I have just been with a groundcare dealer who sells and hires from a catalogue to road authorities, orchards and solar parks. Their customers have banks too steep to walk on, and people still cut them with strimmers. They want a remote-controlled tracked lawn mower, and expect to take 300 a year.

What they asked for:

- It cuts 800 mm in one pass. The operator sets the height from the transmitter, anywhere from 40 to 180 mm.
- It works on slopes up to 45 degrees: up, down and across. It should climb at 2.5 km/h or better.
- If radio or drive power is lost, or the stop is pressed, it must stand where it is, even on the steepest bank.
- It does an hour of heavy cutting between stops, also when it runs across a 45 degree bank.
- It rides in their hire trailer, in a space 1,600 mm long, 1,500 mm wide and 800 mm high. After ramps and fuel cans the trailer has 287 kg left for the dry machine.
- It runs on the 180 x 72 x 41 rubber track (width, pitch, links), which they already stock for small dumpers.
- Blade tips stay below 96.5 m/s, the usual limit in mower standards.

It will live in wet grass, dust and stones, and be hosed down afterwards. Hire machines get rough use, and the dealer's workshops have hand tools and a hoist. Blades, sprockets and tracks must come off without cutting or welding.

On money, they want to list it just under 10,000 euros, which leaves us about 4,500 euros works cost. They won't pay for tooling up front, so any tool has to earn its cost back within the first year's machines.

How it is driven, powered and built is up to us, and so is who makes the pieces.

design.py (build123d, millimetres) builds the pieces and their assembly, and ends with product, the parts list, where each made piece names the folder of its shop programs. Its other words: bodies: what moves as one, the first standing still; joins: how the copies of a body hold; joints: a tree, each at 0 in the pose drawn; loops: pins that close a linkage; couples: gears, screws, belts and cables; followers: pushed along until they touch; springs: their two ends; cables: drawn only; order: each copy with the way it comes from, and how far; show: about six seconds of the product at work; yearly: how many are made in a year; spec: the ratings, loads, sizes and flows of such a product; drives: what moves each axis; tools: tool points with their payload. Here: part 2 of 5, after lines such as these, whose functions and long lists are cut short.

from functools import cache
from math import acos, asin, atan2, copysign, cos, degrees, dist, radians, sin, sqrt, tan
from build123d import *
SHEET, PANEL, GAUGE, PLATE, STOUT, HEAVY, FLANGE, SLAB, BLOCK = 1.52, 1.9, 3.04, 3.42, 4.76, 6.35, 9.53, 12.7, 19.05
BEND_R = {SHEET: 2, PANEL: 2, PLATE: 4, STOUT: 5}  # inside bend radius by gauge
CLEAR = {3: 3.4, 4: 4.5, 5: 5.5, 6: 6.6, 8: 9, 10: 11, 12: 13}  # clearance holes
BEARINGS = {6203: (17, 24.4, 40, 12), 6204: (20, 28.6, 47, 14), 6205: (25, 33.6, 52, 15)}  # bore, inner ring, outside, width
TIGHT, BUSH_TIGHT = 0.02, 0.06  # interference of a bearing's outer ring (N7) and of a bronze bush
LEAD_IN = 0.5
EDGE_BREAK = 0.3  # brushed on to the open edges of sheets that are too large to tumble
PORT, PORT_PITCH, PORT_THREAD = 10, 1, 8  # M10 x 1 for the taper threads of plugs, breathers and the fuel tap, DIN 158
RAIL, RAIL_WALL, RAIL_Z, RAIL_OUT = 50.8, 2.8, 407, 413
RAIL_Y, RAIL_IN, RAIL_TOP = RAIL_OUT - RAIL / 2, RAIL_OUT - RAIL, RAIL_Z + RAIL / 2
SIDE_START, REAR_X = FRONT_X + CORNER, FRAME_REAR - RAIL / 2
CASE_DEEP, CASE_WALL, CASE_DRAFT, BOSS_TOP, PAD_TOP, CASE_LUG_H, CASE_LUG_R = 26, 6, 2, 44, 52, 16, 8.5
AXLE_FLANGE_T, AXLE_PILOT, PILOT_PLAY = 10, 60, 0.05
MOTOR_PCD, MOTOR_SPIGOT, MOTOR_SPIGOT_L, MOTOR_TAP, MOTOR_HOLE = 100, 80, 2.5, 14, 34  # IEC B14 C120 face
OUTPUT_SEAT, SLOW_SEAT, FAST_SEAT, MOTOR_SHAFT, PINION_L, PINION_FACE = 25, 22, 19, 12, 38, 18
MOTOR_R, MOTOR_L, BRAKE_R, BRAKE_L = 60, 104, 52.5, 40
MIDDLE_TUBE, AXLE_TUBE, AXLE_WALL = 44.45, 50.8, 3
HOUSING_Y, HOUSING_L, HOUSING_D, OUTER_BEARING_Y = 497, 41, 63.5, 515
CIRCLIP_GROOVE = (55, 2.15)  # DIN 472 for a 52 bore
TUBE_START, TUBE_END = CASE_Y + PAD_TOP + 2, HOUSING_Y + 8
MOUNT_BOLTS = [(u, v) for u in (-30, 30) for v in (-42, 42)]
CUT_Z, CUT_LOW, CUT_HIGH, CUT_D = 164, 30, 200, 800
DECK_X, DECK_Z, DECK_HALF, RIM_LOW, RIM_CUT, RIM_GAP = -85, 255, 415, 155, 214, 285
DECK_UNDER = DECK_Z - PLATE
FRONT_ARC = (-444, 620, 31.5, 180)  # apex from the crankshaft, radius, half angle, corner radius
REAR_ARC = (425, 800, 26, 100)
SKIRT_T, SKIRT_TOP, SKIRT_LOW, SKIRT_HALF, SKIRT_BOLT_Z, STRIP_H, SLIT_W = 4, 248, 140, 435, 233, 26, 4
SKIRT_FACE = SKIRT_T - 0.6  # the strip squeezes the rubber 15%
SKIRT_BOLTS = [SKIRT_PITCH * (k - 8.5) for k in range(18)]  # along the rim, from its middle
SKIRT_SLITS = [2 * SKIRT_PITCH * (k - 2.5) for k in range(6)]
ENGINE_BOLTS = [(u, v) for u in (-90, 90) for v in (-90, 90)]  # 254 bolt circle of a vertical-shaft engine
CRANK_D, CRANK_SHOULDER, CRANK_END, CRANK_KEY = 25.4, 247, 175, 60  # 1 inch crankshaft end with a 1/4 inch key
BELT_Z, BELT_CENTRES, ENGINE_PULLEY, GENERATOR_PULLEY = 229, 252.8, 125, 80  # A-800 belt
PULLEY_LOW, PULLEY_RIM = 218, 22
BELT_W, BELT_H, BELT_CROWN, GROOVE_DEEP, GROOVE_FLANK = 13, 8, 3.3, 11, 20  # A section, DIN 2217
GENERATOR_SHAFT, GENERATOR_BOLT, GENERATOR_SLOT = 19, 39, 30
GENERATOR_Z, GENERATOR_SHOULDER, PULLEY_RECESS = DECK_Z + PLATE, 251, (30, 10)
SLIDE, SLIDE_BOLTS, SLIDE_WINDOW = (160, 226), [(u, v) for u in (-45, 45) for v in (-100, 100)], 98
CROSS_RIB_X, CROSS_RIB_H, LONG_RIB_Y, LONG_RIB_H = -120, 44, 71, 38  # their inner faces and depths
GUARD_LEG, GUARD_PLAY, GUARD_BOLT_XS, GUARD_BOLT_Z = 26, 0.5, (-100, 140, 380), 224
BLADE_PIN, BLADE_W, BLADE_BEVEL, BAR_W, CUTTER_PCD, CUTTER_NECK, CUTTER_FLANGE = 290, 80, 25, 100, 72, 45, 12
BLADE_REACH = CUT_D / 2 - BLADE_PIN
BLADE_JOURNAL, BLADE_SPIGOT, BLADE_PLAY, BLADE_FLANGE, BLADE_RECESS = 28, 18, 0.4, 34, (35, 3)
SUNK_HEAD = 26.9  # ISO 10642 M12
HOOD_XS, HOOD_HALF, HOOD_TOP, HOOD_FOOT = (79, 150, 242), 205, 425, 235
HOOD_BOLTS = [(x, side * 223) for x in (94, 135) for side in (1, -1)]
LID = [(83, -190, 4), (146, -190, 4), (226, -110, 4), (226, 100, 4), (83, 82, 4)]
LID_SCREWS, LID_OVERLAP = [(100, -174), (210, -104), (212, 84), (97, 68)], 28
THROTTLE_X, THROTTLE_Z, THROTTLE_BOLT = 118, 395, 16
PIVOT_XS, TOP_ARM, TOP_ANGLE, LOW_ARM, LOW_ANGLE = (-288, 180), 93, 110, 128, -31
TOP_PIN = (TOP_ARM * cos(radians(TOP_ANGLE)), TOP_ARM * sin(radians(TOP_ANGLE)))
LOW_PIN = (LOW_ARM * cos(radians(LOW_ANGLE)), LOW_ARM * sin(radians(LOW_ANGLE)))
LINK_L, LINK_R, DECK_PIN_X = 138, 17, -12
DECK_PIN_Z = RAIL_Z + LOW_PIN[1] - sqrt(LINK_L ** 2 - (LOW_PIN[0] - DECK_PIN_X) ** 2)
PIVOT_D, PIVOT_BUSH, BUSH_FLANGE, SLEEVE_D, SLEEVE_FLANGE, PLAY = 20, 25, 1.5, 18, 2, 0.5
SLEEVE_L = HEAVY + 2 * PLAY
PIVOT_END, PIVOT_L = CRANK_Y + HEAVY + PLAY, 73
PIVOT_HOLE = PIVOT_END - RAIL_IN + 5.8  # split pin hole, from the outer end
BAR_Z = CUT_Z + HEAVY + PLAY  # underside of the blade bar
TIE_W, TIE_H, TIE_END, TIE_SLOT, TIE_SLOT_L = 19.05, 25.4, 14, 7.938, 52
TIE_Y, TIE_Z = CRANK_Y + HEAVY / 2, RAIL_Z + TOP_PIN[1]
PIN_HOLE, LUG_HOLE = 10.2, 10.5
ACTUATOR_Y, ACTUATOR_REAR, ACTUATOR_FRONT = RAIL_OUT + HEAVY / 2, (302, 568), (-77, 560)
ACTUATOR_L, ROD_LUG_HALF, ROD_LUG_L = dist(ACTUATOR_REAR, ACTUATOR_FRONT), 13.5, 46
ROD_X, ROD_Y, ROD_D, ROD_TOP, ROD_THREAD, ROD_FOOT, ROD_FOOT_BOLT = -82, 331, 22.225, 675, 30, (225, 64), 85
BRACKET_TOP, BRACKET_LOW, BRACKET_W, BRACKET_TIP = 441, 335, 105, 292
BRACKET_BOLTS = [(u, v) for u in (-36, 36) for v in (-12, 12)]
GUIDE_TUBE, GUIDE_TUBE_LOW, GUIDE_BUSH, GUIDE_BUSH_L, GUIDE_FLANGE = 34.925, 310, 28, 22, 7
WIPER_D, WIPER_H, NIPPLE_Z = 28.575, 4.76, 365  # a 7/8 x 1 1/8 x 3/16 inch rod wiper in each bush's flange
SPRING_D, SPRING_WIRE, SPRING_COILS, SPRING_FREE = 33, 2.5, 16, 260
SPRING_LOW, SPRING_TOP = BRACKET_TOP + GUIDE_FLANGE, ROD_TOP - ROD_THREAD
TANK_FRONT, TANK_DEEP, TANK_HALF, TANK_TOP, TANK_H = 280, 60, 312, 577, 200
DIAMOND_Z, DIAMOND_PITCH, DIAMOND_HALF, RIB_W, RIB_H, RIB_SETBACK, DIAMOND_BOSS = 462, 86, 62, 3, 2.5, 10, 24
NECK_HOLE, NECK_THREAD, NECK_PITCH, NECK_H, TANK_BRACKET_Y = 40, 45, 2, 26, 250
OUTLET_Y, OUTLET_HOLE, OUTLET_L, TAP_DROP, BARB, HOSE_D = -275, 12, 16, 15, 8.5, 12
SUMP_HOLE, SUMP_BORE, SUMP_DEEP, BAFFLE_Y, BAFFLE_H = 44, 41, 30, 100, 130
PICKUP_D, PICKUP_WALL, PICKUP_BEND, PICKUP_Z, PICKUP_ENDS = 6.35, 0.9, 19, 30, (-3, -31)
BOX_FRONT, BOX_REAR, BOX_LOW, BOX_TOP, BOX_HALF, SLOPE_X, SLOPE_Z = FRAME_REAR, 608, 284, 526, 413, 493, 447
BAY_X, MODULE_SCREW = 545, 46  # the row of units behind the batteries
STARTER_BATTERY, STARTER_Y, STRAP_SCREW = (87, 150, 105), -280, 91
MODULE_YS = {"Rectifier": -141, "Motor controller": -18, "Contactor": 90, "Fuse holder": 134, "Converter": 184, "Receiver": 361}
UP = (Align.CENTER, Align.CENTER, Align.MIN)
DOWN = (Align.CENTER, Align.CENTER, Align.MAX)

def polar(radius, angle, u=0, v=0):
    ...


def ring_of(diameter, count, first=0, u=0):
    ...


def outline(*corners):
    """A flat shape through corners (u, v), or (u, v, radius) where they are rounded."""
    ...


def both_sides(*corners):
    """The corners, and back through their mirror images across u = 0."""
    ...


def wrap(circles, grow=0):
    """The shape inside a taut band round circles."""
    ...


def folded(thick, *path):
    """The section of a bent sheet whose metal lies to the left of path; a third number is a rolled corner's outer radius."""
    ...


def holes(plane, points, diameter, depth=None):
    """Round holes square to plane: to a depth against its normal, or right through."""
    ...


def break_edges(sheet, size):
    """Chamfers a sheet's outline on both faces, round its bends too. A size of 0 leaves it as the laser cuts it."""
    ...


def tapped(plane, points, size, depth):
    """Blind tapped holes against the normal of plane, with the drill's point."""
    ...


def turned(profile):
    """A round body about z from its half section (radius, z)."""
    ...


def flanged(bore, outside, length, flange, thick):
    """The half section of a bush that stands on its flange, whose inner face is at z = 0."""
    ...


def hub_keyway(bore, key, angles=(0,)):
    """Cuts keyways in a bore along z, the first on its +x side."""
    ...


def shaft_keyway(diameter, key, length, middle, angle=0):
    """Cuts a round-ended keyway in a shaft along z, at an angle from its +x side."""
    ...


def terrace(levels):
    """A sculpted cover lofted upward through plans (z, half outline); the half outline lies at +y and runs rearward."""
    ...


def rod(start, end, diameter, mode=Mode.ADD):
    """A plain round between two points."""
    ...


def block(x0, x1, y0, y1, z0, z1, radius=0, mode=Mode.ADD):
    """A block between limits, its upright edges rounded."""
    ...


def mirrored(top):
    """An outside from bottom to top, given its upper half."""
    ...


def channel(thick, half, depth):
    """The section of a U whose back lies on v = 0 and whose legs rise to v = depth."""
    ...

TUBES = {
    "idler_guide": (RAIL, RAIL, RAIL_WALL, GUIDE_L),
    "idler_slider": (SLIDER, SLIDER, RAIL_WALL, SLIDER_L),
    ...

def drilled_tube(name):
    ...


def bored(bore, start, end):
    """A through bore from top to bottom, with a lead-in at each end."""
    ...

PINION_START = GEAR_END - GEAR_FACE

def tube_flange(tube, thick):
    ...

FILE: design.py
@cache
def make_axle_flange():
    """Its face and spigot are cut after welding, in line with the outer bearing's seat."""
    with BuildPart() as flange:
        add(tube_flange(AXLE_TUBE, AXLE_FLANGE_T))
        Cylinder((AXLE_PILOT - PILOT_PLAY) / 2, SLAB - AXLE_FLANGE_T, align=DOWN)
        holes(Plane.XY, [(0, 0)], AXLE_TUBE + 0.4)
    return flange.part


@cache
def make_mount_plate():
    with BuildPart() as plate:
        with BuildSketch():
            RectangleRounded(88, 116, 12)
        extrude(amount=FLANGE)
        holes(Plane.XY, [(0, 0)], AXLE_TUBE + 0.4)
        holes(Plane.XY, MOUNT_BOLTS, CLEAR[10])
    return plate.part


def bearing_housing_profile():
    """The tube's socket at z = 0, then the shoulder, the 6205 seat and its circlip groove."""
    seat, socket, shoulder = BEARINGS[6205][2] / 2, AXLE_TUBE / 2 + 0.1, OUTER_BEARING_Y - HOUSING_Y
    groove, outside, (root, wide) = shoulder + BEARINGS[6205][3], HOUSING_D / 2, CIRCLIP_GROOVE
    return [(outside, 0), (outside, HOUSING_L), (seat + LEAD_IN, HOUSING_L), (seat, HOUSING_L - LEAD_IN), (seat, groove + wide), (root / 2, groove + wide), (root / 2, groove), (seat, groove),
            (seat, shoulder), (22, shoulder), (22, TUBE_END - HOUSING_Y), (socket, TUBE_END - HOUSING_Y), (socket, 1), (socket + 1, 0)]


@cache
def make_bearing_housing():
    with BuildPart() as housing:
        add(turned(bearing_housing_profile()))
    return housing.part


MOTOR_GLAND = (45, 76)  # angle and distance from the face
MOTOR_KEY_Z = PINION_START + PINION_L / 2


@cache
def make_travel_motor():
    """Finned stator housing with its face at z = 0."""
    with BuildPart() as motor:
        add(turned([(0, -MOTOR_SPIGOT_L), (MOTOR_SPIGOT / 2 - 0.02, -MOTOR_SPIGOT_L), (MOTOR_SPIGOT / 2 - 0.02, 0), (MOTOR_R - 1, 0), (MOTOR_R, 1), (MOTOR_R, 16), (MOTOR_R - 7, 16), (MOTOR_R - 7, MOTOR_L - 10), (MOTOR_R - 3, MOTOR_L - 10), (MOTOR_R - 3, MOTOR_L - 3), (MOTOR_R - 6, MOTOR_L), (0, MOTOR_L)]))
        with Locations((0, 0, 16)), PolarLocations(MOTOR_R - 5, 30):
            Box(9, 3, MOTOR_L - 26, align=UP)
        rod((*polar(45, MOTOR_GLAND[0]), MOTOR_GLAND[1]), (*polar(MOTOR_R + 10, MOTOR_GLAND[0]), MOTOR_GLAND[1]), 26)
        rod((0, 0, -3), (0, 0, MOTOR_L), 17.1, Mode.SUBTRACT)
        rod((0, 0, 18), (0, 0, MOTOR_L - 18), 57, Mode.SUBTRACT)
        holes(Plane.YX, ring_of(MOTOR_PCD, 4), 6, MOTOR_TAP)
    return motor.part


@cache
def make_travel_rotor():
    """Shaft, magnet drum and brake disc."""
    end, shoulder = PINION_START + 0.5 - PAD_TOP, PINION_START + PINION_L - PAD_TOP
    with BuildPart() as rotor:
        add(turned([(0, end), (MOTOR_SHAFT / 2 - 0.01, end), (MOTOR_SHAFT / 2 - 0.01, shoulder), (8.5, shoulder), (8.5, 18.1), (28, 18.1), (28, MOTOR_L - 18.1), (8.5, MOTOR_L - 18.1), (8.5, MOTOR_L + 0.1), (31, MOTOR_L + 0.1), (31, MOTOR_L + 6), (0, MOTOR_L + 6)]))
        shaft_keyway(MOTOR_SHAFT, 4, 20, MOTOR_KEY_Z - PAD_TOP)
        rod((0, 0, end), (0, 0, end + 13), 5, Mode.SUBTRACT)
    return rotor.part


@cache
def make_travel_brake():
    """Spring-applied brake on the motor's rear face."""
    with BuildPart() as brake:
        add(turned([(33, MOTOR_L), (BRAKE_R, MOTOR_L), (BRAKE_R, MOTOR_L + BRAKE_L - 3), (BRAKE_R - 3, MOTOR_L + BRAKE_L), (0, MOTOR_L + BRAKE_L), (0, MOTOR_L + 6.1), (33, MOTOR_L + 6.1)]))
    return brake.part


# ---------------------------------------------------------------- deck and cutter; the crankshaft is at x = y = 0


def rim_path(arc):
    """One end of the deck's edge, anticlockwise from the middle of a side to the middle of the other."""
    apex, radius, half_angle, corner = arc
    way = 1 if apex > 0 else -1
    vertex = apex + way * radius * (1 / cos(radians(half_angle)) - 1)
    shoulder = vertex - way * DECK_HALF * tan(radians(half_angle))
    return [(0, -way * DECK_HALF), (shoulder, -way * DECK_HALF, corner), (vertex, 0, radius), (shoulder, way * DECK_HALF, corner), (0, way * DECK_HALF)]


SKIRT_CENTRE, SKIRT_R = FRONT_ARC[0] + FRONT_ARC[1], FRONT_ARC[1]
GENERATOR_BOLTS = [(u, v) for u in (-GENERATOR_BOLT, GENERATOR_BOLT) for v in (-GENERATOR_BOLT, GENERATOR_BOLT)]
COACH_NECK = (8, 5)  # DIN 603 M8


def deck_plan(grow=0):
    with BuildSketch() as plan:
        add(outline(*rim_path(FRONT_ARC)[1:-1], *rim_path(REAR_ARC)[1:-1]))
        if grow:
            offset(amount=grow)
    return plan.sketch


def on_rim(run, z=0):
    """A place on the front rim's outside, so far round from its middle toward +y; its z looks outward and its y up."""
    _, radius, half_angle, corner = FRONT_ARC
    centre, reach, angle = (SKIRT_CENTRE, 0), radius, degrees(abs(run) / radius)
    if angle > half_angle:
        hub_y = DECK_HALF - corner
        straight = (hub_y - (radius - corner) * sin(radians(half_angle))) / cos(radians(half_angle))
        centre = polar(straight, 90 - half_angle, *polar(radius - corner, 180 - half_angle, SKIRT_CENTRE))
        reach, angle = corner, half_angle + degrees((abs(run) - radius * radians(half_angle) - straight) / corner)
    x, y = polar(reach, 180 - angle, *centre)
    outward = Vector(polar(1, 180 - copysign(angle, run)))
    return Plane((x, copysign(y, run), z), x_dir=outward.rotate(Axis.Z, 90), z_dir=outward).location


def rim_straight(out):
    """The plane of the short straight between the front arc and its +y corner, so far outside the rim; its z looks inward."""
    half_angle = FRONT_ARC[2]
    x, y = polar(3, 90 - half_angle, *polar(SKIRT_R + out, 180 - half_angle, SKIRT_CENTRE))
    return Plane((x, y, SKIRT_BOLT_Z), x_dir=polar(1, 270 - half_angle), z_dir=polar(1, -half_angle))


def skirt_holes():
    with Locations(*[on_rim(run, SKIRT_BOLT_Z) for run in SKIRT_BOLTS]):
        Cylinder(CLEAR[6] / 2, 30, mode=Mode.SUBTRACT)


@cache
def make_deck_plate(edge_break=EDGE_BREAK):
    with BuildPart() as plate:
        with BuildSketch():
            add(deck_plan())
            Circle(32, mode=Mode.SUBTRACT)
            with Locations((BELT_CENTRES, 0)):  # the generator's pulley and bolt heads pass through a window, which its slide covers
                RectangleRounded(SLIDE_WINDOW + GENERATOR_SLOT, SLIDE_WINDOW, 9, mode=Mode.SUBTRACT)
                with Locations(*SLIDE_BOLTS):
                    RectangleRounded(COACH_NECK[0] + 0.6, COACH_NECK[0] + 0.6, 0.5, mode=Mode.SUBTRACT)
        extrude(amount=PLATE)
        holes(Plane.XY, ENGINE_BOLTS + [(ROD_X - DECK_X + way * ROD_FOOT_BOLT, side * ROD_Y) for way in (1, -1) for side in (1, -1)], CLEAR[10])
        holes(Plane.XY, [(ROD_X - DECK_X, side * ROD_Y) for side in (1, -1)], CLEAR[12])
        holes(Plane.XY, [(x - DECK_X, y) for x, y in HOOD_BOLTS], CLEAR[6])
        break_edges(plate, edge_break)
    return plate.part


GUARD_HALF, GUARD_LOW = LONG_RIB_Y + STOUT + PANEL, DECK_UNDER - LONG_RIB_H - BEND_R[PANEL] - PANEL
LONG_RIB_END = REAR_ARC[0] - REAR_ARC[1] + sqrt((REAR_ARC[1] - PLATE) ** 2 - (LONG_RIB_Y + STOUT) ** 2)


@cache
def make_cross_rib(edge_break=EDGE_BREAK):
    # From rim to rim, ahead of the engine's feet. On its three ribs the engine bounces at 30 Hz and rocks at over 60, clear of its 18 and 37 Hz
    with BuildPart() as rib:
        block(PLATE - DECK_HALF, DECK_HALF - PLATE, -CROSS_RIB_H, 0, 0, PLATE)
        break_edges(rib, edge_break)
    return rib.part


@cache
def make_long_rib():
    # A pair runs from the cross rib to the rear rim, under engine and generator, and walls the belt in
    with BuildPart() as rib:
        block(CROSS_RIB_X, LONG_RIB_END, -LONG_RIB_H, 0, 0, STOUT)
        holes(Plane.XY, [(x, GUARD_BOLT_Z - DECK_UNDER) for x in GUARD_BOLT_XS], 6)
    return rib.part


@cache
def make_generator_slide():
    # Levered back to tighten the belt, and clamped from above by the nuts of four coach bolts
    with BuildPart() as slide:
        with BuildSketch():
            RectangleRounded(*SLIDE, 12)
            with Locations(*SLIDE_BOLTS):
                SlotCenterToCenter(GENERATOR_SLOT, CLEAR[8], mode=Mode.SUBTRACT)
        extrude(amount=PLATE)
        holes(Plane.XY, [(0, 0)], 44)
        holes(Plane.XY, GENERATOR_BOLTS, CLEAR[8])
    return slide.part


@cache
def make_front_rim(edge_break=EDGE_BREAK):
    """Cut away behind the skirt, so that grass can enter."""
    with BuildPart() as rim:
        extrude(Plane.XY.offset(RIM_LOW) * folded(PLATE, *rim_path(FRONT_ARC)), amount=DECK_UNDER - RIM_LOW)
        half_angle = degrees(asin(RIM_GAP / SKIRT_R))
        opening = outline((SKIRT_CENTRE, 0), polar(2 * SKIRT_R, 180 - half_angle, SKIRT_CENTRE), polar(2 * SKIRT_R, 180 + half_angle, SKIRT_CENTRE))
        extrude(opening, amount=RIM_CUT, mode=Mode.SUBTRACT)
        skirt_holes()
        break_edges(rim, edge_break)
    return rim.part


@cache
def make_rear_rim(edge_break=EDGE_BREAK):
    with BuildPart() as rim:
        extrude(Plane.XY.offset(RIM_LOW) * folded(PLATE, *rim_path(REAR_ARC)), amount=DECK_UNDER - RIM_LOW)
        break_edges(rim, edge_break)
    return rim.part


def front_band(inside, thick, low, top):
    """A strip that follows the front rim round its corners, so far outside it."""
    left, right = ([(on_rim(way * SKIRT_HALF) * Pos(0, 0, out)).position for out in (-50, 200)] for way in (-1, 1))
    ahead = outline(*[(point.X, point.Y) for point in (*left[::-1], *right, Vector(-800, 400), Vector(-800, -400))])
    extrude(Plane.XY.offset(low) * ((deck_plan(inside + thick) - deck_plan(inside)) & ahead), amount=top - low, dir=(0, 0, 1))


@cache
def make_skirt():
    with BuildPart() as skirt:
        front_band(0, SKIRT_T, SKIRT_LOW, SKIRT_TOP)
        with Locations(*[on_rim(run) for run in SKIRT_SLITS]):
            Box(SLIT_W, 2 * RIM_CUT, 20, mode=Mode.SUBTRACT)
        skirt_holes()
    return skirt.part


@cache
def make_skirt_strip(edge_break=EDGE_BREAK):
    with BuildPart() as strip:
        front_band(SKIRT_FACE, GAUGE, SKIRT_BOLT_Z - STRIP_H / 2, SKIRT_BOLT_Z + STRIP_H / 2)
        skirt_holes()
        break_edges(strip, edge_break)
    return strip.part


@cache
def make_deck_lug():
    rise = DECK_PIN_Z - DECK_Z
    with BuildPart() as lug:
        extrude(outline(*both_sides((21, 0), (17, rise + 17, 17.5))), amount=HEAVY)
        holes(Plane.XY, [(0, rise)], CLEAR[12])
    return lug.part


def hat(thick, half, flange, depth):
    """The section of a top hat that stands on v = 0."""
    return folded(thick, (flange, thick), (half, thick), (half, depth), (-half, depth), (-half, thick), (-flange, thick))


@cache
def make_belt_guard():
    # A tray that closes the belt's room between the long ribs, the cross rib and the rear rim
    with BuildPart() as guard:
        extrude(Plane.YZ.offset(CROSS_RIB_X + GUARD_PLAY) * Pos(0, GUARD_LOW) * channel(PANEL, GUARD_HALF, GUARD_LEG), amount=REAR_ARC[0] - CROSS_RIB_X, dir=(1, 0, 0))
        end, apex = LONG_RIB_END - GUARD_PLAY, REAR_ARC[0] - PLATE - GUARD_PLAY
        plan = both_sides((GUARD_HALF + 1, CROSS_RIB_X), (GUARD_HALF + 1, end), (LONG_RIB_Y, end), (15, apex))
        extrude(Plane.YX * outline(*plan), amount=DECK_Z, both=True, mode=Mode.INTERSECT)
        holes(Plane.XY, [(0, 0)], CUTTER_NECK + 6)
        holes(Plane.XZ, [(x, GUARD_BOLT_Z) for x in GUARD_BOLT_XS], CLEAR[6])
    return guard.part


@cache
def make_generator_hood():
    front, knee, rear = HOOD_XS
    plan = outline((front, -HOOD_FOOT), (knee, -HOOD_FOOT), (knee, 12 - HOOD_HALF), (rear, -100, 20), (rear, 100, 20), (knee, HOOD_HALF - 12), (knee, HOOD_FOOT), (front, HOOD_FOOT))
    with BuildPart() as hood:
        extrude(Plane.YZ * hat(PANEL, HOOD_HALF, HOOD_FOOT, HOOD_TOP - DECK_Z), amount=rear + 1)
        extrude(plan, amount=HOOD_TOP, both=True, mode=Mode.INTERSECT)
        with BuildSketch():
            add(outline(*[corner[:2] for corner in LID]))
            offset(amount=-LID_OVERLAP)
        extrude(amount=HOOD_TOP, dir=(0, 0, 1), mode=Mode.SUBTRACT)
        holes(Plane.XY, LID_SCREWS, 6.4)
        holes(Plane.XY, HOOD_BOLTS, CLEAR[6])
        holes(Plane.XZ, [(THROTTLE_X + way * THROTTLE_BOLT, THROTTLE_Z - DECK_Z) for way in (1, -1)], CLEAR[6], HOOD_FOOT)
    return hood.part


@cache
def make_hood_lid(edge_break=EDGE_BREAK):
    """Over the generator's terminals."""
    with BuildPart() as lid:
        extrude(outline(*LID), amount=SHEET)
        holes(Plane.XY, LID_SCREWS, CLEAR[5])
        break_edges(lid, edge_break)
    return lid.part


def pulley_profile(pitch_d, length, inside):
    """An A-section groove of 40 degrees; z = 0 is the lower face."""
    top, middle = pitch_d / 2 + BELT_CROWN, BELT_Z - PULLEY_LOW
    floor, floor_half = top - GROOVE_DEEP, BELT_W / 2 - GROOVE_DEEP * tan(radians(GROOVE_FLANK))
    groove = [(top, middle - BELT_W / 2), (floor, middle - floor_half), (floor, middle + floor_half), (top, middle + BELT_W / 2)]
    return [(top - LEAD_IN, 0), (top, LEAD_IN), *groove, (top, PULLEY_RIM - LEAD_IN), (top - LEAD_IN, PULLEY_RIM), (20, PULLEY_RIM), (20, length), *inside]


ENGINE_HUB, GENERATOR_HUB = CRANK_SHOULDER - PULLEY_LOW, GENERATOR_SHOULDER - PULLEY_LOW
ENGINE_PULLEY_SECTION = pulley_profile(ENGINE_PULLEY, ENGINE_HUB, bored(CRANK_D, 0, ENGINE_HUB))
GENERATOR_PULLEY_SECTION = pulley_profile(GENERATOR_PULLEY, GENERATOR_HUB, [*bored(GENERATOR_SHAFT, PULLEY_RECESS[1], GENERATOR_HUB), (PULLEY_RECESS[0] / 2, PULLEY_RECESS[1]), (PULLEY_RECESS[0] / 2, 0)])


@cache
def make_engine_pulley():
    with BuildPart() as pulley:
        add(turned(ENGINE_PULLEY_SECTION))
        hub_keyway(CRANK_D, 6.35)
    return pulley.part


@cache
def make_generator_pulley():
    with BuildPart() as pulley:
        add(turned(GENERATOR_PULLEY_SECTION))
        hub_keyway(GENERATOR_SHAFT, 6)
    return pulley.part


@cache
def make_v_belt():
    pulleys = [(0, 0, ENGINE_PULLEY / 2), (BELT_CENTRES, 0, GENERATOR_PULLEY / 2)]
    narrow = BELT_W / 2 - BELT_H * tan(radians(GROOVE_FLANK))
    with BuildPart() as belt:
        start = Plane((-ENGINE_PULLEY / 2, 0, 0), x_dir=(-1, 0, 0), z_dir=(0, 1, 0))
        sweep(start * outline((BELT_CROWN, -BELT_W / 2), (BELT_CROWN, BELT_W / 2), (BELT_CROWN - BELT_H, narrow), (BELT_CROWN - BELT_H, -narrow)), wrap(pulleys).wire())
    return belt.part


CUTTER_SEAT, CUTTER_SPIGOT = BAR_Z + FLANGE, 9
CUTTER_HUB = [(CUTTER_NECK / 2 - 0.6, -CUTTER_SPIGOT), (CUTTER_NECK / 2 - 0.1, 0.5 - CUTTER_SPIGOT), (CUTTER_NECK / 2 - 0.1, 0), (48, 0), (48, CUTTER_FLANGE), (CUTTER_NECK / 2, CUTTER_FLANGE), (CUTTER_NECK / 2, PULLEY_LOW - CUTTER_SEAT), *bored(CRANK_D, -CUTTER_SPIGOT, PULLEY_LOW - CUTTER_SEAT)]
CUTTER_BOLTS = ring_of(CUTTER_PCD, 4, 45)


@cache
def make_cutter_hub():
    with BuildPart() as hub:
        add(turned(CUTTER_HUB))
        hub_keyway(CRANK_D, 6.35)
        holes(Plane.XY, CUTTER_BOLTS, 10)
    return hub.part

@cache
def make_blade_bar(edge_break=EDGE_BREAK):
    with BuildPart() as bar:
        extrude(wrap([(-BLADE_PIN, 0, 30), (0, 0, BAR_W / 2), (BLADE_PIN, 0, 30), (0, 0, BAR_W / 2)]), amount=FLANGE)
        holes(Plane.XY, [(0, 0)], CUTTER_NECK + 0.1)
        holes(Plane.XY, CUTTER_BOLTS, CLEAR[10])
        holes(Plane.XY, [(-BLADE_PIN, 0), (BLADE_PIN, 0)], BLADE_SPIGOT + BLADE_PLAY)
        break_edges(bar, edge_break)
    return bar.part


BLADE_LAND, BLADE_HEEL = 0.5, 30


@cache
def make_blade():
    # Swings about its hole, and cuts with whichever bevelled edge leads
    run = (HEAVY - BLADE_LAND) / tan(radians(BLADE_BEVEL))
    with BuildPart() as blade:
        with BuildSketch():
            add(outline((-BLADE_HEEL, -BLADE_W / 2, 15), (BLADE_REACH, -BLADE_W / 2), (BLADE_REACH, BLADE_W / 2), (-BLADE_HEEL, BLADE_W / 2, 15)))
            Circle(BLADE_REACH, mode=Mode.INTERSECT)
        extrude(amount=HEAVY)
        section = outline(*both_sides((BLADE_W / 2, 0), (BLADE_W / 2, BLADE_LAND), (BLADE_W / 2 - run, HEAVY)))
        extrude(Plane.YZ * section, amount=BLADE_REACH + 1, both=True, mode=Mode.INTERSECT)
        holes(Plane.XY, [(0, 0)], BLADE_JOURNAL + BLADE_PLAY)
        holes(Plane.YX, [(0, 0)], *BLADE_RECESS)
    return blade.part


BLADE_STEP, BLADE_SHOULDER, SPIGOT_END = BLADE_RECESS[1] - PLAY, BAR_Z - CUT_Z, BAR_Z - CUT_Z + 9
BLADE_SLEEVE = [(SUNK_HEAD / 2, 0), (BLADE_FLANGE / 2, 0), (BLADE_FLANGE / 2, BLADE_STEP), (BLADE_JOURNAL / 2, BLADE_STEP), (BLADE_JOURNAL / 2, BLADE_SHOULDER), (BLADE_SPIGOT / 2, BLADE_SHOULDER),
                (BLADE_SPIGOT / 2, SPIGOT_END - LEAD_IN), (BLADE_SPIGOT / 2 - LEAD_IN, SPIGOT_END), (6.65, SPIGOT_END), (6.25, SPIGOT_END - 0.4), (6.25, SUNK_HEAD / 2 - 6.25)]


@cache
def make_blade_sleeve():
    with BuildPart() as sleeve:
        add(turned(BLADE_SLEEVE))
    return sleeve.part


# ---------------------------------------------------------------- lift


@cache
def make_bell_crank():
    pivot = (0, 0, 25)
    with BuildPart() as crank:
        with BuildSketch() as face:
            add(wrap([pivot, (*TOP_PIN, 14)]))
            add(wrap([pivot, (*LOW_PIN, 17)]))
            fillet(face.vertices().sort_by_distance((*polar(26, (TOP_ANGLE + LOW_ANGLE) / 2), 0))[0], 110)
        extrude(amount=HEAVY)
        holes(Plane.XY, [(0, 0)], PIVOT_BUSH)
        holes(Plane.XY, [TOP_PIN], PIN_HOLE)
        holes(Plane.XY, [LOW_PIN], CLEAR[12])
    return crank.part


@cache
def make_drop_link():
    with BuildPart() as link:
        extrude(wrap([(0, 0, LINK_R), (LINK_L, 0, LINK_R)]), amount=HEAVY)
        holes(Plane.XY, [(0, 0), (LINK_L, 0)], SLEEVE_D + 0.2)
    return link.part


PIVOT_BUSH_SECTION = flanged(PIVOT_D + BUSH_TIGHT, PIVOT_BUSH + BUSH_TIGHT, HEAVY, 34, BUSH_FLANGE)
WIPER_SEAT = [((ROD_D + 0.2) / 2, WIPER_H - GUIDE_FLANGE), (WIPER_D / 2, WIPER_H - GUIDE_FLANGE), (WIPER_D / 2, 0.3 - GUIDE_FLANGE), (WIPER_D / 2 + 0.3, -GUIDE_FLANGE)]
GUIDE_BUSH_SECTION = WIPER_SEAT + flanged(ROD_D + 0.2, GUIDE_BUSH + BUSH_TIGHT, GUIDE_BUSH_L, 34, GUIDE_FLANGE)[1:]
PIVOT_SLEEVE = flanged(12.5, SLEEVE_D - 0.1, SLEEVE_L, 28, SLEEVE_FLANGE)


@cache
def make_pivot_bush():
    with BuildPart() as bush:
        add(turned(PIVOT_BUSH_SECTION))
    return bush.part


@cache
def make_guide_bush():
    with BuildPart() as bush:
        add(turned(GUIDE_BUSH_SECTION))
    return bush.part


@cache
def make_pivot_sleeve():
    """Its bolt clamps it, and a link swings on it."""
    with BuildPart() as sleeve:
        add(turned(PIVOT_SLEEVE))
    return sleeve.part


PIVOT_R, PIVOT_TAP = PIVOT_D / 2 - 0.04, 21
PIVOT_PIN = [(0, -PIVOT_L), (PIVOT_R - 1, -PIVOT_L), (PIVOT_R, 1.5 - PIVOT_L), (PIVOT_R, -LEAD_IN), (PIVOT_R - LEAD_IN, 0), (0, 0)]


@cache
def make_pivot_pin():
    with BuildPart() as pin:
        add(turned(PIVOT_PIN))
        tapped(Plane.XY, [(0, 0)], 10, PIVOT_TAP)
        holes(Plane.YZ, [(0, -PIVOT_HOLE)], 5)
    return pin.part


@cache
def make_tie_bar():
    """Forked at both ends over the cranks."""
    with BuildPart() as bar:
        add(drilled_tube("tie_bar"))
        chamfer([edge for end in bar.faces().filter_by(Axis.X) for edge in end.outer_wire().edges()], EDGE_BREAK)
        with BuildSketch():
            with Locations((0, 0), (TUBES["tie_bar"][3], 0)):
                SlotOverall(2 * TIE_SLOT_L, TIE_SLOT)
        extrude(amount=TIE_H, both=True, mode=Mode.SUBTRACT)
    return bar.part


ROD_LUG_RISE = ACTUATOR_FRONT[1] - TIE_Z - TIE_H / 2


@cache
def make_rod_lug():
    """A pair of them takes the actuator's rod."""
    with BuildPart() as lug:
        extrude(outline(*both_sides((ROD_LUG_L / 2, 0), (ROD_LUG_L / 2, 9), (14, ROD_LUG_RISE + 14, 15))), amount=PLATE)
        holes(Plane.XY, [(0, ROD_LUG_RISE)], LUG_HOLE)
    return lug.part


@cache
def make_lug_base():
    with BuildPart() as base:
        Box(ROD_LUG_L, 2 * ROD_LUG_HALF, STOUT, align=UP)
    return base.part


@cache
def make_actuator_post():
    """Its pin is at the origin."""
    foot, knee = RAIL_Z - 19 - ACTUATOR_REAR[1], RAIL_TOP - ACTUATOR_REAR[1]
    with BuildPart() as post:
        extrude(outline((-12, 13, 12), (-24, knee), (-14, foot, 4), (38, foot, 4), (38, knee), (12, 13, 12)), amount=HEAVY)
        holes(Plane.XY, [(0, 0)], PIN_HOLE)
    return post.part


ROD_L, ROD_TAP = ROD_TOP - DECK_Z - HEAVY, 20
GUIDE_ROD = [(0, 0), (ROD_D / 2 - LEAD_IN, 0), (ROD_D / 2, LEAD_IN), (ROD_D / 2, ROD_L - ROD_THREAD), (8.2, ROD_L - ROD_THREAD), (8.2, ROD_L - ROD_THREAD + 5), (10, ROD_L - ROD_THREAD + 5), (10, ROD_L - 1.8), (8.2, ROD_L), (0, ROD_L)]


@cache
def make_guide_rod():
    with BuildPart() as guide:
        add(turned(GUIDE_ROD))
        tapped(Plane.YX, [(0, 0)], 12, ROD_TAP)
    return guide.part


@cache
def make_rod_foot():
    with BuildPart() as foot:
        with BuildSketch():
            RectangleRounded(*ROD_FOOT, 8)
        extrude(amount=HEAVY)
        holes(Plane.XY, [(0, 0)], CLEAR[12])
        holes(Plane.XY, [(-ROD_FOOT_BOLT, 0), (ROD_FOOT_BOLT, 0)], CLEAR[10])
    return foot.part


@cache
def make_guide_bracket():
    """The rod stands on the z axis; the back lies on the rail at +y."""
    back, tip = RAIL_IN - ROD_Y, BRACKET_TIP - ROD_Y
    with BuildPart() as bracket:
        extrude(Plane.YZ * folded(PLATE, (tip - 1, BRACKET_LOW), (back, BRACKET_LOW), (back, BRACKET_TOP), (tip - 1, BRACKET_TOP)), amount=BRACKET_W, both=True)
        extrude(outline(*both_sides((BRACKET_W / 2, back + 1), (BRACKET_W / 2, back - 12), (24, tip, 8))), amount=BRACKET_TOP + 1, mode=Mode.INTERSECT)
        holes(Plane.XY, [(0, 0)], GUIDE_TUBE + 0.075)
        holes(Plane.XZ, [(u, RAIL_Z + v) for u, v in BRACKET_BOLTS], CLEAR[8])
    return bracket.part


GUIDE_MIDDLE, GUIDE_HALF = (BRACKET_TOP + GUIDE_TUBE_LOW) / 2, (BRACKET_TOP - GUIDE_TUBE_LOW) / 2
GUIDE_TUBE_SECTION = [*mirrored([(GUIDE_TUBE / 2, GUIDE_HALF)]), *bored(GUIDE_BUSH, -GUIDE_HALF, GUIDE_HALF)]


@cache
def make_guide_tube():
    """A nipple fills the room between its two bushes with grease."""
    with BuildPart() as tube:
        add(turned(GUIDE_TUBE_SECTION))
        holes(Plane.YZ.offset(GUIDE_TUBE / 2), [(0, NIPPLE_Z - GUIDE_MIDDLE)], 6, GUIDE_TUBE / 2)
    return tube.part


@cache
def make_deck_spring():
    with BuildPart() as spring:
        Cylinder(SPRING_D / 2, SPRING_TOP - SPRING_LOW, align=UP)
        holes(Plane.XY, [(0, 0)], SPRING_D - 2 * SPRING_WIRE)
    return spring.part


# The actuator has its rear pin on the y axis, its rod along +x, its motor toward -y and above the rod.
ACTUATOR_MOTOR = (58, 22, 124)


@cache
def make_actuator_eye():
    with BuildPart() as eye:
        extrude(Plane.XZ * outline((19, -14), (19, 14), (-14, 14, 13), (-14, -14, 13)), amount=13, both=True)
        block(19, 24, -22, 22, -24, 30)
        block(-15, 17.5, -HEAVY / 2 - 0.3, HEAVY / 2 + 0.3, -15, 15, mode=Mode.SUBTRACT)
        holes(Plane.XZ, [(0, 0)], PIN_HOLE)
    return eye.part


@cache
def make_actuator_gearbox():
    x, z, reach = ACTUATOR_MOTOR
    with BuildPart() as gearbox:
        extrude(Plane.YZ.offset(24) * outline((-23, -26, 6), (23, -26, 6), (23, 38, 6), (-23, 38, 6)), amount=70)
        extrude(Plane.YZ.offset(94) * wrap([(0, 0, 22), (0, 22, 12)]), amount=39)
        rod((x, -20, z), (x, -38, z), 52)
        add(Plane((x, -38, z), z_dir=(0, -1, 0)).location * turned([(0, 0), (30, 0), (30, reach - 38, 5), (11, reach - 38), (10, reach - 34), (0, reach - 34)]))
        for y in (-23, 23):  # case screws
            for u, v in ((32, 28), (32, -17), (86, -17), (80, 14)):
                rod((u, y - 1.2, v), (u, y + 1.2, v), 6)
        rod((60, 0, 0), (134, 0, 0), 25.2, Mode.SUBTRACT)
    return gearbox.part


@cache
def make_actuator_tube():
    """The rib holds the two end switches."""
    with BuildPart() as tube:
        with BuildSketch(Plane.YZ.offset(133)):
            Circle(18)
            add(outline((-9, 0), (9, 0), (9, 30, 3), (-9, 30, 3)))
            Circle(12.6, mode=Mode.SUBTRACT)
        extrude(amount=108)
    return tube.part


@cache
def make_actuator_wiper():
    with BuildPart() as wiper:
        with BuildSketch(Plane.YZ.offset(241)):
            Circle(19)
            add(outline((-10, 0), (10, 0), (10, 31, 3), (-10, 31, 3)))
            Circle(12.6, mode=Mode.SUBTRACT)
        extrude(amount=4)
    return wiper.part


@cache
def make_actuator_rod():
    with BuildPart() as ram:
        rod((150, 0, 0), (ACTUATOR_L + 14, 0, 0), 25)
        chamfer(ram.edges().group_by(Axis.X)[-1], 1)
        holes(Plane.XZ, [(ACTUATOR_L, 0)], PIN_HOLE)
    return ram.part


# ---------------------------------------------------------------- engine (bought): the crankshaft is the z axis, its feet stand on z = 0

SHROUD_LOW, SCREEN_LOW, SCREEN_TOP, SCREEN_R = 222, 321, 350, 107
SHROUD = [(222, -300, 133, 118, 147), (250, -299, 133, 118, 147), (270, -293, 131, 116, 145), (284, -279, 125, 110, 139), (292, -260, 114, 100, 129)]  # z, front, rear, half widths
BONNET = [(226, -303, 86, 124), (252, -302, 86, 124), (274, -294, 85, 123), (292, -274, 83, 121), (304, -243, 79, 117), (310, -205, 74, 112), (312, -170, 68, 106)]  # z, front, half widths
CLEANER = [(175, 104, 42, 58), (203, 106, 44, 62), (235, 105, 42, 57), (262, 98, 38, 52), (279, 82, 31, 44), (287, 58, 19, 31)]  # z, reach forward, half widths
CLEANER_AT, STARTER_AT, HEAD_Y, HEAD_Z, HEAD_FRONT = (-171, -197), (-54, 152), -41, 140, -290
DIPSTICK, DIPSTICK_BOSS = (Vector(54, -96, 30), Vector(102, -178, 292)), 130
PUMP_AT, MUFFLER = (37, -147, 240), (-300, -125, 100, 196, 72, 205)
BONNET_PANEL, BONNET_SUNK = [(68, -138, 6), (56, -260, 6)], 1.5
GOVERNOR_ANGLE, GOVERNOR_R, GOVERNOR_Z = 45, 120, 160


def along_dipstick(distance):
    return DIPSTICK[0] + (DIPSTICK[1] - DIPSTICK[0]).normalized() * distance


def bonnet(sunk=0):
    return terrace([(z - sunk, [(front + sunk, nose, 22), (-20, wide, 20)]) for z, front, nose, wide in BONNET])


@cache
def make_engine_shroud():
    """Fan housing with its raised bonnet, sunk panel and ribs, the fan collar and the starter's cap."""
    with BuildPart() as ribs:
        with Locations(*[(-288, 18 * k, 285) for k in range(-3, 4)]):
            Box(46, 2.5, 70)
        extrude(Plane.YX * outline(*both_sides(*BONNET_PANEL)), amount=SCREEN_LOW, dir=(0, 0, 1))
        block(-320, 0, -100, 100, 0, 250, mode=Mode.SUBTRACT)
        add(bonnet(BONNET_SUNK), mode=Mode.SUBTRACT)
    with BuildPart() as shroud:
        add(bonnet())
        add(ribs.part, mode=Mode.SUBTRACT)
        add(terrace([(z, [(front, nose, 34), (-30, wide, 300), (rear, wide, 92)]) for z, front, rear, nose, wide in SHROUD]))
        add(turned([(0, 280), (127, 280), (125, 303), (119, 314, 6), (113, SCREEN_LOW), (0, SCREEN_LOW)]))
        with Locations((0, 0, 305)), PolarLocations(SCREEN_R + 8, 4, 45):  # the screen's screws
            Cylinder(4.5, 18, align=UP)
        add(Pos(*STARTER_AT) * turned([(0, SHROUD_LOW), (39, SHROUD_LOW), (39, 262), (26, 286, 4), (0, 286)]))
        block(PUMP_AT[0] - 42, PUMP_AT[0] + 4, PUMP_AT[1] - 3, -120, SHROUD_LOW, 272)  # pad for the fuel pump
        for x, y in ((20, 146), (-125, 136), (-255, 122), (-255, -122)):  # fixing bolts
            rod((x, y * 0.9, 232), (x, y + (5 if y > 0 else -5), 232), 13)
        rod((0, 0, SHROUD_LOW), (0, 0, SCREEN_LOW), 2 * SCREEN_R - 12, Mode.SUBTRACT)
    return shroud.part


@cache
def make_fan_screen():
    with BuildPart() as screen:
        add(turned([(SCREEN_R - 3, SCREEN_LOW), (SCREEN_R, SCREEN_LOW), (SCREEN_R, SCREEN_TOP, 3), (0, SCREEN_TOP), (0, SCREEN_TOP - 3), (SCREEN_R - 3, SCREEN_TOP - 3)]))
        with BuildSketch(Plane.XY.offset(SCREEN_TOP)):
            for radius in range(101, 25, -10):
                Circle(radius)
                Circle(radius - 5.5, mode=Mode.SUBTRACT)
            with PolarLocations(0, 6, angular_range=180):
                Rectangle(2 * SCREEN_R, 4, mode=Mode.SUBTRACT)
        extrude(amount=-3, mode=Mode.SUBTRACT)
        with Locations((0, 0, SCREEN_LOW + 14)), PolarLocations(SCREEN_R, 60):
            Box(8, 4.5, 18, mode=Mode.SUBTRACT)
    return screen.part


@cache
def make_engine_block():
    """Sump, crankcase, finned cylinder and head."""
    with BuildPart() as engine:
        add(turned([(0, 0), (112, 0), (122, 20), (122, 70), (126, 70), (126, 80), (110, 80), (108, 210), (114, SHROUD_LOW), (0, SHROUD_LOW)]))
        with Locations(*ENGINE_BOLTS):
            Cylinder(17, 32, align=UP)
        block(-262, -90, HEAD_Y - 50, HEAD_Y + 76, 92, 200, 10)
        for x in range(-252, -120, 13):
            block(x, x + 4, HEAD_Y - 62, HEAD_Y + 92, 76, SHROUD_LOW - 4)
        block(HEAD_FRONT, -258, HEAD_Y - 63, HEAD_Y + 63, HEAD_Z - 56, HEAD_Z + 56, 4)
        block(-282, -236, HEAD_Y - 64, HEAD_Y + 98, 104, 150)  # inlet and exhaust ports
        rod((-275, 40, 150), (-296, 46, 192), 19)  # spark plug
        rod((-20, -100, 48), (-20, -128, 48), 60)  # oil filter pad
        rod(DIPSTICK[0], along_dipstick(DIPSTICK_BOSS), 36)
        with Locations(Rot(Z=GOVERNOR_ANGLE) * Pos(GOVERNOR_R, 0, GOVERNOR_Z)):  # the governor's control plate and lever, and the sealed screw that stops it
            Box(2, 64, 56)
            with Locations((-8, -24, 20), (-8, 24, -20)):
                Cylinder(5, 26, rotation=(0, 90, 0))
            with Locations((3, 0, 0)):
                Box(6, 10, 44)
            with Locations((4, 14, 16)):
                Cylinder(4, 20, rotation=(90, 0, 0))
        rod((0, 0, 0), (0, 0, SHROUD_LOW), 35.1, Mode.SUBTRACT)
        rod((0, 0, 60), (0, 0, 170), 130, Mode.SUBTRACT)
        holes(Plane.YX, ENGINE_BOLTS, 10, 26)
    return engine.part


CRANK_KEY_Z = (CRANK_SHOULDER + CRANK_END) / 2


@cache
def make_crankshaft():
    """With its webs, flywheel and fan."""
    end, shoulder = CRANK_END - DECK_Z, CRANK_SHOULDER - DECK_Z
    with BuildPart() as shaft:
        add(turned([(0, end), (CRANK_D / 2 - 1, end), (CRANK_D / 2 - 0.01, end + 1), (CRANK_D / 2 - 0.01, shoulder), (17.5, shoulder), (17.5, 60.1), (60, 60.1), (60, 169.9), (17.5, 169.9), (17.5, 232), (95, 232), (95, 275), (20, 275), (20, 300), (0, 300)]))
        with Locations((0, 0, 275)), PolarLocations(72, 15):
            Box(44, 3, 55, align=UP)
        shaft_keyway(CRANK_D, 6.35, CRANK_KEY, CRANK_KEY_Z - DECK_Z)
        rod((0, 0, end), (0, 0, end + 32), 11.11, Mode.SUBTRACT)
    return shaft.part


@cache
def make_rocker_cover():
    face = Plane((HEAD_FRONT, HEAD_Y, HEAD_Z), x_dir=(0, -1, 0), z_dir=(-1, 0, 0))
    with BuildPart() as cover:
        for rise, wide, high in ((4, 110, 100), (22, 108, 98), (33, 96, 76)):
            with BuildSketch(face.offset(rise)):
                RectangleRounded(wide, high, 9)
        loft(ruled=True)
        with BuildSketch(face):
            RectangleRounded(124, 110, 9)
        extrude(amount=4)
        with Locations(face), GridLocations(110, 96, 2, 2):
            Cylinder(5.5, 10, align=UP)
    return cover.part


@cache
def make_air_cleaner():
    def plan(reach, nose, wide, grow=0):
        rear = 106 - max(55 - wide, 0) * 0.9
        return [(-reach - grow, nose + grow, 0.6 * nose), (rear + grow, wide + grow, 0.7 * wide)]

    with BuildPart() as cleaner:
        add(terrace([(z, plan(*sizes)) for z, *sizes in CLEANER]))
        add(terrace([(z, plan(*CLEANER[1][1:], 3.5)) for z in (200, 207)]))  # the lid's rim
        add(Pos(-82, 0) * turned([(0, 240), (21, 240), (19, 278), (15, 278), (15, 286), (0, 286)]))  # the lid's knob
        block(-97, -67, -3, 3, 286, 297, 2)
        with Locations(*[(20, y, 287) for y in (-12, 0, 12)]):
            Box(110, 3, 3.6, mode=Mode.SUBTRACT)
    return cleaner.part


@cache
def make_carburettor():
    x, inlet = -258, HEAD_Y - 64
    with BuildPart() as carburettor:
        block(x - 22, x + 22, inlet - 8, inlet, 104, 150)
        rod((x, inlet - 4, 128), (x, -200, 128), 36)
        block(x - 24, x + 20, -172, -122, 104, 152, 5)
        add(Pos(x, -147) * turned([(0, 48), (7, 48), (7, 56), (25, 56, 7), (25, 94), (28, 94), (28, 104), (0, 104)]))  # float bowl
        rod((x + 8, -200, 110), (x + 8, -200, CLEANER[0][0]), 42)
        for u in (-21, 21):
            rod((x + u, -120, 133), (x + u, -228, 133), 7)
    return carburettor.part


@cache
def make_muffler():
    front, rear, inner, outer, low, top = MUFFLER
    with BuildPart() as muffler:
        block(front, rear, inner, outer, low, top)
        fillet(muffler.edges(), 24)
        extrude(Plane.XZ.offset(-(inner + outer) / 2) * outline((front - 3, low - 3, 27), (rear + 3, low - 3, 27), (rear + 3, top + 3, 27), (front - 3, top + 3, 27)), amount=1.5, both=True)  # seam
        for x in (-235, -190):  # pressed ribs
            extrude(Plane.YZ.offset(x) * outline((inner + 30, low - 2.5), (outer + 2.5, low - 2.5, 26.5), (outer + 2.5, top + 2.5, 26.5), (inner + 30, top + 2.5)), amount=6, both=True)
        rod((-260, HEAD_Y + 98, 127), (-260, inner + 10, 127), 32)
        rod((-170, outer - 10, 100), (-170, outer + 14, 100), 26)
        for x in (-275, -150):  # the guard's studs
            rod((x, outer - 10, 150), (x, 219, 150), 10)
            extrude(Plane.XZ.offset(-outer) * Pos(x, 150) * outline(*ring_of(17, 6)), amount=7, dir=(0, 1, 0))
    return muffler.part


@cache
def make_muffler_guard():
    """A cage of 3 mm wire over the muffler's outer side, ends and top."""
    front, rear, inner, outer, low, top, wire = -326, -112, 112, 222, 58, 218, 3
    with BuildPart() as guard:
        for z in (low, 90, 120, 150, 180, 205):
            hoop = outline((front, inner), (front, outer, 14), (rear, outer, 14), (rear, inner)) - outline((front + wire, inner), (front + wire, outer - wire, 11), (rear - wire, outer - wire, 11), (rear - wire, inner))
            extrude(Plane.XY.offset(z) * hoop, amount=wire / 2, both=True)
        for x in (-305, -262, -219, -176, -133):
            bow = outline((inner, top), (outer + 1, top, 12), (outer + 1, low), (outer + 1 - wire, low), (outer + 1 - wire, top - wire, 9), (inner, top - wire))
            extrude(Plane.YZ.offset(x) * bow, amount=wire / 2, both=True)
        for y in (inner + 2, 150, 186):
            bow = outline((front - 1, low), (front - 1, top + 1, 12), (rear + 1, top + 1, 12), (rear + 1, low), (rear + 1 - wire, low), (rear + 1 - wire, top + 1 - wire, 9), (front - 1 + wire, top + 1 - wire, 9), (front - 1 + wire, low))
            extrude(Plane.XZ.offset(-y) * bow, amount=wire / 2, both=True)
    return guard.part


@cache
def make_starter():
    with BuildPart() as starter:
        add(Pos(*STARTER_AT) * turned([(0, 88), (30, 88, 4), (30, 168), (32, 168), (32, 180), (30, 182), (30, SHROUD_LOW), (0, SHROUD_LOW)]))
        for way in (1, -1):
            rod((STARTER_AT[0] + way * 30, STARTER_AT[1] + 2, 205), (STARTER_AT[0] + way * 30, STARTER_AT[1] + 30, 205), 15)
        rod((STARTER_AT[0] + 42, STARTER_AT[1] + 10, 100), (STARTER_AT[0] + 42, STARTER_AT[1] + 10, 160), 34)  # solenoid
    return starter.part


@cache
def make_oil_filter():
    with BuildPart() as canister:
        add(Plane((-20, -128, 48), z_dir=(0, -1, 0)).location * turned([(0, 0), (34, 0), (34, 68, 8), (0, 68)]))
    return canister.part


@cache
def make_filler_tube():
    with BuildPart() as tube:
        rod(along_dipstick(DIPSTICK_BOSS), DIPSTICK[1], 26)
    return tube.part


@cache
def make_dipstick_cap():
    with BuildPart() as cap:
        add(turned([(0, 0), (25, 0), (25, 17, 3), (0, 17)]))
        with PolarLocations(26, 16):
            Cylinder(2.5, 17, align=UP, mode=Mode.SUBTRACT)
    return cap.part


@cache
def make_fuel_pump():
    x, y, z = PUMP_AT
    with BuildPart() as pump:
        block(x - 42, x + 4, y - 6, y - 3, 180, 272)
        add(Plane((x, y - 6, z), z_dir=(0, -1, 0)).location * turned([(0, 0), (30, 0), (30, 14), (24, 18), (14, 18), (12, 27), (0, 27)]))
        for angle in (90, 270):
            u, v = polar(34, angle, x, z)
            rod((u, y - 6, v), (u, y - 19, v), 13)
        rod((x - 40, y - 14, z - 18), (x, y - 14, z - 18), 7)
        rod((x + 14, y - 14, z - 42), (x + 14, y - 14, z - 20), 7)
    return pump.part


FILTER_TOP = Vector(PUMP_AT) + (14, -14, -42)
FILTER_INLET = FILTER_TOP - (0, 0, 43)


@cache
def make_fuel_filter():
    # Hangs on the pump's inlet
    with BuildPart() as strainer:
        add(Pos(FILTER_TOP) * turned([(0, -53), (3.5, -53), (3.5, -42), (11, -38), (11, -8), (5, -6), (5, 0), (0, 0)]))
    return strainer.part


@cache
def make_throttle_lever():
    """Bolted to a wall at y = 0."""
    with BuildPart() as lever:
        block(-26, 26, 0, 22, -16, 16)
        rod((0, 18, 0), (0, 52, 0), 50)
        rod((0, 42, 0), (22, 42, 62), 9)
        rod((22, 15, 64), (22, 69, 64), 13)
        for way in (1, -1):
            rod((way * THROTTLE_BOLT, 0, 0), (way * THROTTLE_BOLT, 20, 0), 6, Mode.SUBTRACT)
    return lever.part


GENERATOR_END, GENERATOR_SEATS = PULLEY_LOW + PULLEY_RECESS[1] + 1, (5, 102)
GENERATOR_KEY_Z = (GENERATOR_END + GENERATOR_SHOULDER) / 2


@cache
def make_generator():
    with BuildPart() as generator:
        add(turned([(0, 0), (68, 0), (68, 22), (64, 22), (64, 100), (68, 100), (68, 128, 10), (0, 128)]))
        with Locations((0, 0, 22)), PolarLocations(66, 24):
            Box(8, 4, 78, align=UP)
        rod((0, 50, 112), (0, 80, 112), 20)
        rod((0, 0, 0), (0, 0, 120), 29, Mode.SUBTRACT)
        for z in GENERATOR_SEATS:
            rod((0, 0, z), (0, 0, z + BEARINGS[6205][3]), BEARINGS[6205][2], Mode.SUBTRACT)
        rod((0, 0, 24), (0, 0, 98), 81, Mode.SUBTRACT)
        holes(Plane.YX, GENERATOR_BOLTS, 8, 20)
    return generator.part


@cache
def make_generator_rotor():
    end, shoulder = GENERATOR_END - GENERATOR_Z, GENERATOR_SHOULDER - GENERATOR_Z
    with BuildPart() as rotor:
        add(turned([(0, end), (GENERATOR_SHAFT / 2 - 0.01, end), (GENERATOR_SHAFT / 2 - 0.01, shoulder), (12.5, shoulder), (12.5, 24.1), (40, 24.1), (40, 97.9), (12.5, 97.9), (12.5, 118), (0, 118)]))
        shaft_keyway(GENERATOR_SHAFT, 6, 20, GENERATOR_KEY_Z - GENERATOR_Z)
        rod((0, 0, end), (0, 0, end + 20), 8, Mode.SUBTRACT)
    return rotor.part


# ---------------------------------------------------------------- fuel tank: its front lower edge is on the y axis

TANK_IN = TANK_HALF - SHEET


def tank_ribs():
    """The pressed pattern of three linked diamonds, as (y, z, length, width, angle) of each flat top."""
    middle, forms = DIAMOND_Z - TANK_TOP + TANK_H, []
    for k in (-1, 0, 1):
        forms.append((k * DIAMOND_PITCH, middle, DIAMOND_BOSS, DIAMOND_BOSS, 45))
        for way in (1, -1):
            run = DIAMOND_HALF if way == k else DIAMOND_PITCH / 2
            forms += [(k * DIAMOND_PITCH + way * run / 2, middle + rise * (DIAMOND_HALF - run / 2), round(run * sqrt(2)) - 2 * RIB_SETBACK, RIB_W, -45 * way * rise) for rise in (1, -1)]
    return forms


def tank_beads(depth):
    """The beads as solids with 45 degree walls, standing on x = depth."""
    with BuildPart() as beads:
        for y, z, length, width, angle in tank_ribs():
            for rise, grow in ((0, 2 * RIB_H), (RIB_H, 0)):
                with BuildSketch(Plane.YZ.offset(depth - rise)), Locations((y, z)):
                    Rectangle(length + grow, width + grow, rotation=angle)
            loft(ruled=True)
    return beads.part


def tank_front_plain():
    with BuildPart() as wall:
        extrude(Plane.XZ * folded(SHEET, (TANK_DEEP - SHEET, TANK_H), (0, TANK_H), (0, SHEET)), amount=TANK_IN, both=True)
        holes(Plane.XY, [(TANK_DEEP / 2, 0)], NECK_HOLE)
    return wall.part


@cache
def make_tank_front():
    with BuildPart() as wall:
        add(tank_front_plain())
        add(tank_beads(0))
        add(tank_beads(SHEET), mode=Mode.SUBTRACT)
    return wall.part


@cache
def make_tank_back(edge_break=EDGE_BREAK):
    with BuildPart() as wall:
        extrude(Plane.XZ * folded(SHEET, (0, 0), (TANK_DEEP, 0), (TANK_DEEP, TANK_H)), amount=TANK_IN, both=True)
        holes(Plane.XY, [(TANK_DEEP / 2, OUTLET_Y)], OUTLET_HOLE)
        holes(Plane.XY, [(TANK_DEEP / 2, 0)], SUMP_HOLE)
        break_edges(wall, edge_break)
    return wall.part


@cache
def make_tank_end():
    with BuildPart() as end:
        extrude(outline((0, 0), (TANK_DEEP, 0, 3.5), (TANK_DEEP, TANK_H), (0, TANK_H, 3.5)), amount=SHEET)
    return end.part


FILLER_NECK = [(NECK_HOLE / 2 - 0.15, -3), (NECK_HOLE / 2 - 0.15, 0), (24, 0), (24, 6), (20.9, 6), (20.9, 10), (NECK_THREAD / 2, 10), (NECK_THREAD / 2, NECK_H - 1.5), (NECK_THREAD / 2 - 1.5, NECK_H), (17, NECK_H), (17, -3)]
PORT_DRILL, OUTLET_TAP, OUTLET_DRILLED, OUTLET_BORE, SUMP_DRILL = PORT - PORT_PITCH, 9.5, 11.5, 6.5, 25
FUEL_OUTLET = [(OUTLET_HOLE / 2 - 0.15, -1.5), (OUTLET_HOLE / 2 - 0.15, 0), (9, 0), (9, OUTLET_L), (PORT / 2, OUTLET_L), (PORT / 2, OUTLET_L - OUTLET_TAP), (PORT_DRILL / 2, OUTLET_L - OUTLET_TAP),
               (PORT_DRILL / 2, OUTLET_L - OUTLET_DRILLED), (OUTLET_BORE / 2, OUTLET_L - OUTLET_DRILLED - 0.3 * (PORT_DRILL - OUTLET_BORE)), (OUTLET_BORE / 2, -1.5)]
SUMP_LOW, SUMP_POINT = -SUMP_DEEP - 14, -SUMP_DEEP - 3
SUMP = [(SUMP_BORE / 2, 1.5), (SUMP_HOLE / 2 - 0.15, 1.5), (SUMP_HOLE / 2 - 0.15, 0), (24, 0), (24, -SUMP_DEEP), (10, SUMP_LOW), (0, SUMP_LOW),
        (0, SUMP_POINT - 0.3 * SUMP_DRILL), (SUMP_DRILL / 2, SUMP_POINT), (SUMP_DRILL / 2, -SUMP_DEEP), (SUMP_BORE / 2, -SUMP_DEEP)]


@cache
def make_filler_neck():
    with BuildPart() as neck:
        add(turned(FILLER_NECK))
    return neck.part


@cache
def make_fuel_outlet():
    # Takes the pick-up pipe above and the tap below
    with BuildPart() as outlet:
        add(turned(FUEL_OUTLET))
    return outlet.part


@cache
def make_fuel_sump():
    # In the middle of the floor, it stays covered on either side slope down to 14% full at 20 degrees and 34% at 45
    with BuildPart() as sump:
        add(turned(SUMP))
    return sump.part


@cache
def make_pickup_pipe():
    # From the outlet to the sump's bottom
    with BuildPart() as pipe:
        with BuildLine() as way:
            FilletPolyline((0, OUTLET_Y, PICKUP_ENDS[0]), (0, OUTLET_Y, PICKUP_Z), (0, 0, PICKUP_Z), (0, 0, PICKUP_ENDS[1]), radius=PICKUP_BEND)
        with BuildSketch(Plane(way.line @ 0)):
            Circle(PICKUP_D / 2)
            Circle(PICKUP_D / 2 - PICKUP_WALL, mode=Mode.SUBTRACT)
        sweep(path=way.line)
    return pipe.part


@cache
def make_tank_baffle():
    # A pair keeps the fuel round the sump from surging away; it levels out through the pipe's notch
    front, back, middle = SHEET + 0.5, TANK_DEEP - SHEET, TANK_DEEP / 2
    with BuildPart() as baffle:
        notch = [(middle - 4, SHEET), (middle - 4, PICKUP_Z + 5, 3), (middle + 4, PICKUP_Z + 5, 3), (middle + 4, SHEET)]
        extrude(outline((front, SHEET), *notch, (back - 3, SHEET), (back, SHEET + 3), (back, BAFFLE_H), (front, BAFFLE_H, 3)), amount=SHEET)
    return baffle.part


@cache
def make_fuel_tap():
    """It screws in toward -z; its barb, for a 7 x 12 hose, looks along +x."""
    with BuildPart() as tap:
        hexagon(14, 6)
        shank(PORT, PORT_THREAD)
        block(-8, 8, -8, 8, 6, TAP_DROP + 8, 2)
        add(at((0, 0, TAP_DROP), (1, 0, 0)) * turned([(0, 0), (3.6, 0), (3.6, 25), (BARB / 2, 25), (BARB / 2, 27), (3.2, 32), (0, 32)]))
        rod((0, 0, TAP_DROP), (0, -14, TAP_DROP), 10)
        block(-3, 3, -18, -14, TAP_DROP - 6, TAP_DROP + 20, 1)  # lever
        rod((0, 0, -PORT_THREAD), (0, 0, TAP_DROP + 2.5), 4.5, Mode.SUBTRACT)
        rod((0, 0, TAP_DROP), (32, 0, TAP_DROP), 4.4, Mode.SUBTRACT)
    return tap.part


@cache
def make_fuel_cap():
    with BuildPart() as cap:
        add(turned([(NECK_THREAD / 2, 12), (27, 12), (27, 20), (34, 20), (34, 29, 4), (14, 34), (0, 34), (0, NECK_H), (NECK_THREAD / 2, NECK_H)]))
        with Locations((0, 0, 20)), PolarLocations(35, 20):
            Cylinder(2, 12, align=UP, mode=Mode.SUBTRACT)
    return cap.part

@cache
def make_hose_clip():
    """A spring band with its two ears."""
    with BuildPart() as clip:
        Cylinder(HOSE_D / 2 + 0.8, 8, align=UP)
        with PolarLocations(HOSE_D / 2 + 2.5, 2, -25, 100):
            Box(5, 0.8, 8, align=UP)
        holes(Plane.XY, [(0, 0)], HOSE_D)
    return clip.part


TANK_BOLT = REAR_X - TANK_FRONT - TANK_DEEP


@cache
def make_tank_bracket():
    # Welded to the tank's back and bolted down on the rear rail
    with BuildPart() as bracket:
        extrude(Plane.XZ * folded(STOUT, (0, 70), (0, 0), (TANK_BOLT + 18, 0)), amount=35, both=True)
        holes(Plane.XY, [(TANK_BOLT, 0)], CLEAR[8])
    return bracket.part


# ---------------------------------------------------------------- electrical box, in the machine's coordinates

SLOPE_WAY = Vector(BOX_REAR - SLOPE_X, 0, SLOPE_Z - BOX_TOP).normalized()
SLOPE = Plane(((SLOPE_X + BOX_REAR) / 2, 0, (BOX_TOP + SLOPE_Z) / 2), x_dir=SLOPE_WAY, z_dir=(-SLOPE_WAY.Z, 0, SLOPE_WAY.X))
MODULE_SCREWS = [(BAY_X + way * MODULE_SCREW, y) for y in MODULE_YS.values() for way in (-1, 1)]
STRAP_SCREWS = [(BAY_X, STARTER_Y + way * STRAP_SCREW) for way in (-1, 1)]
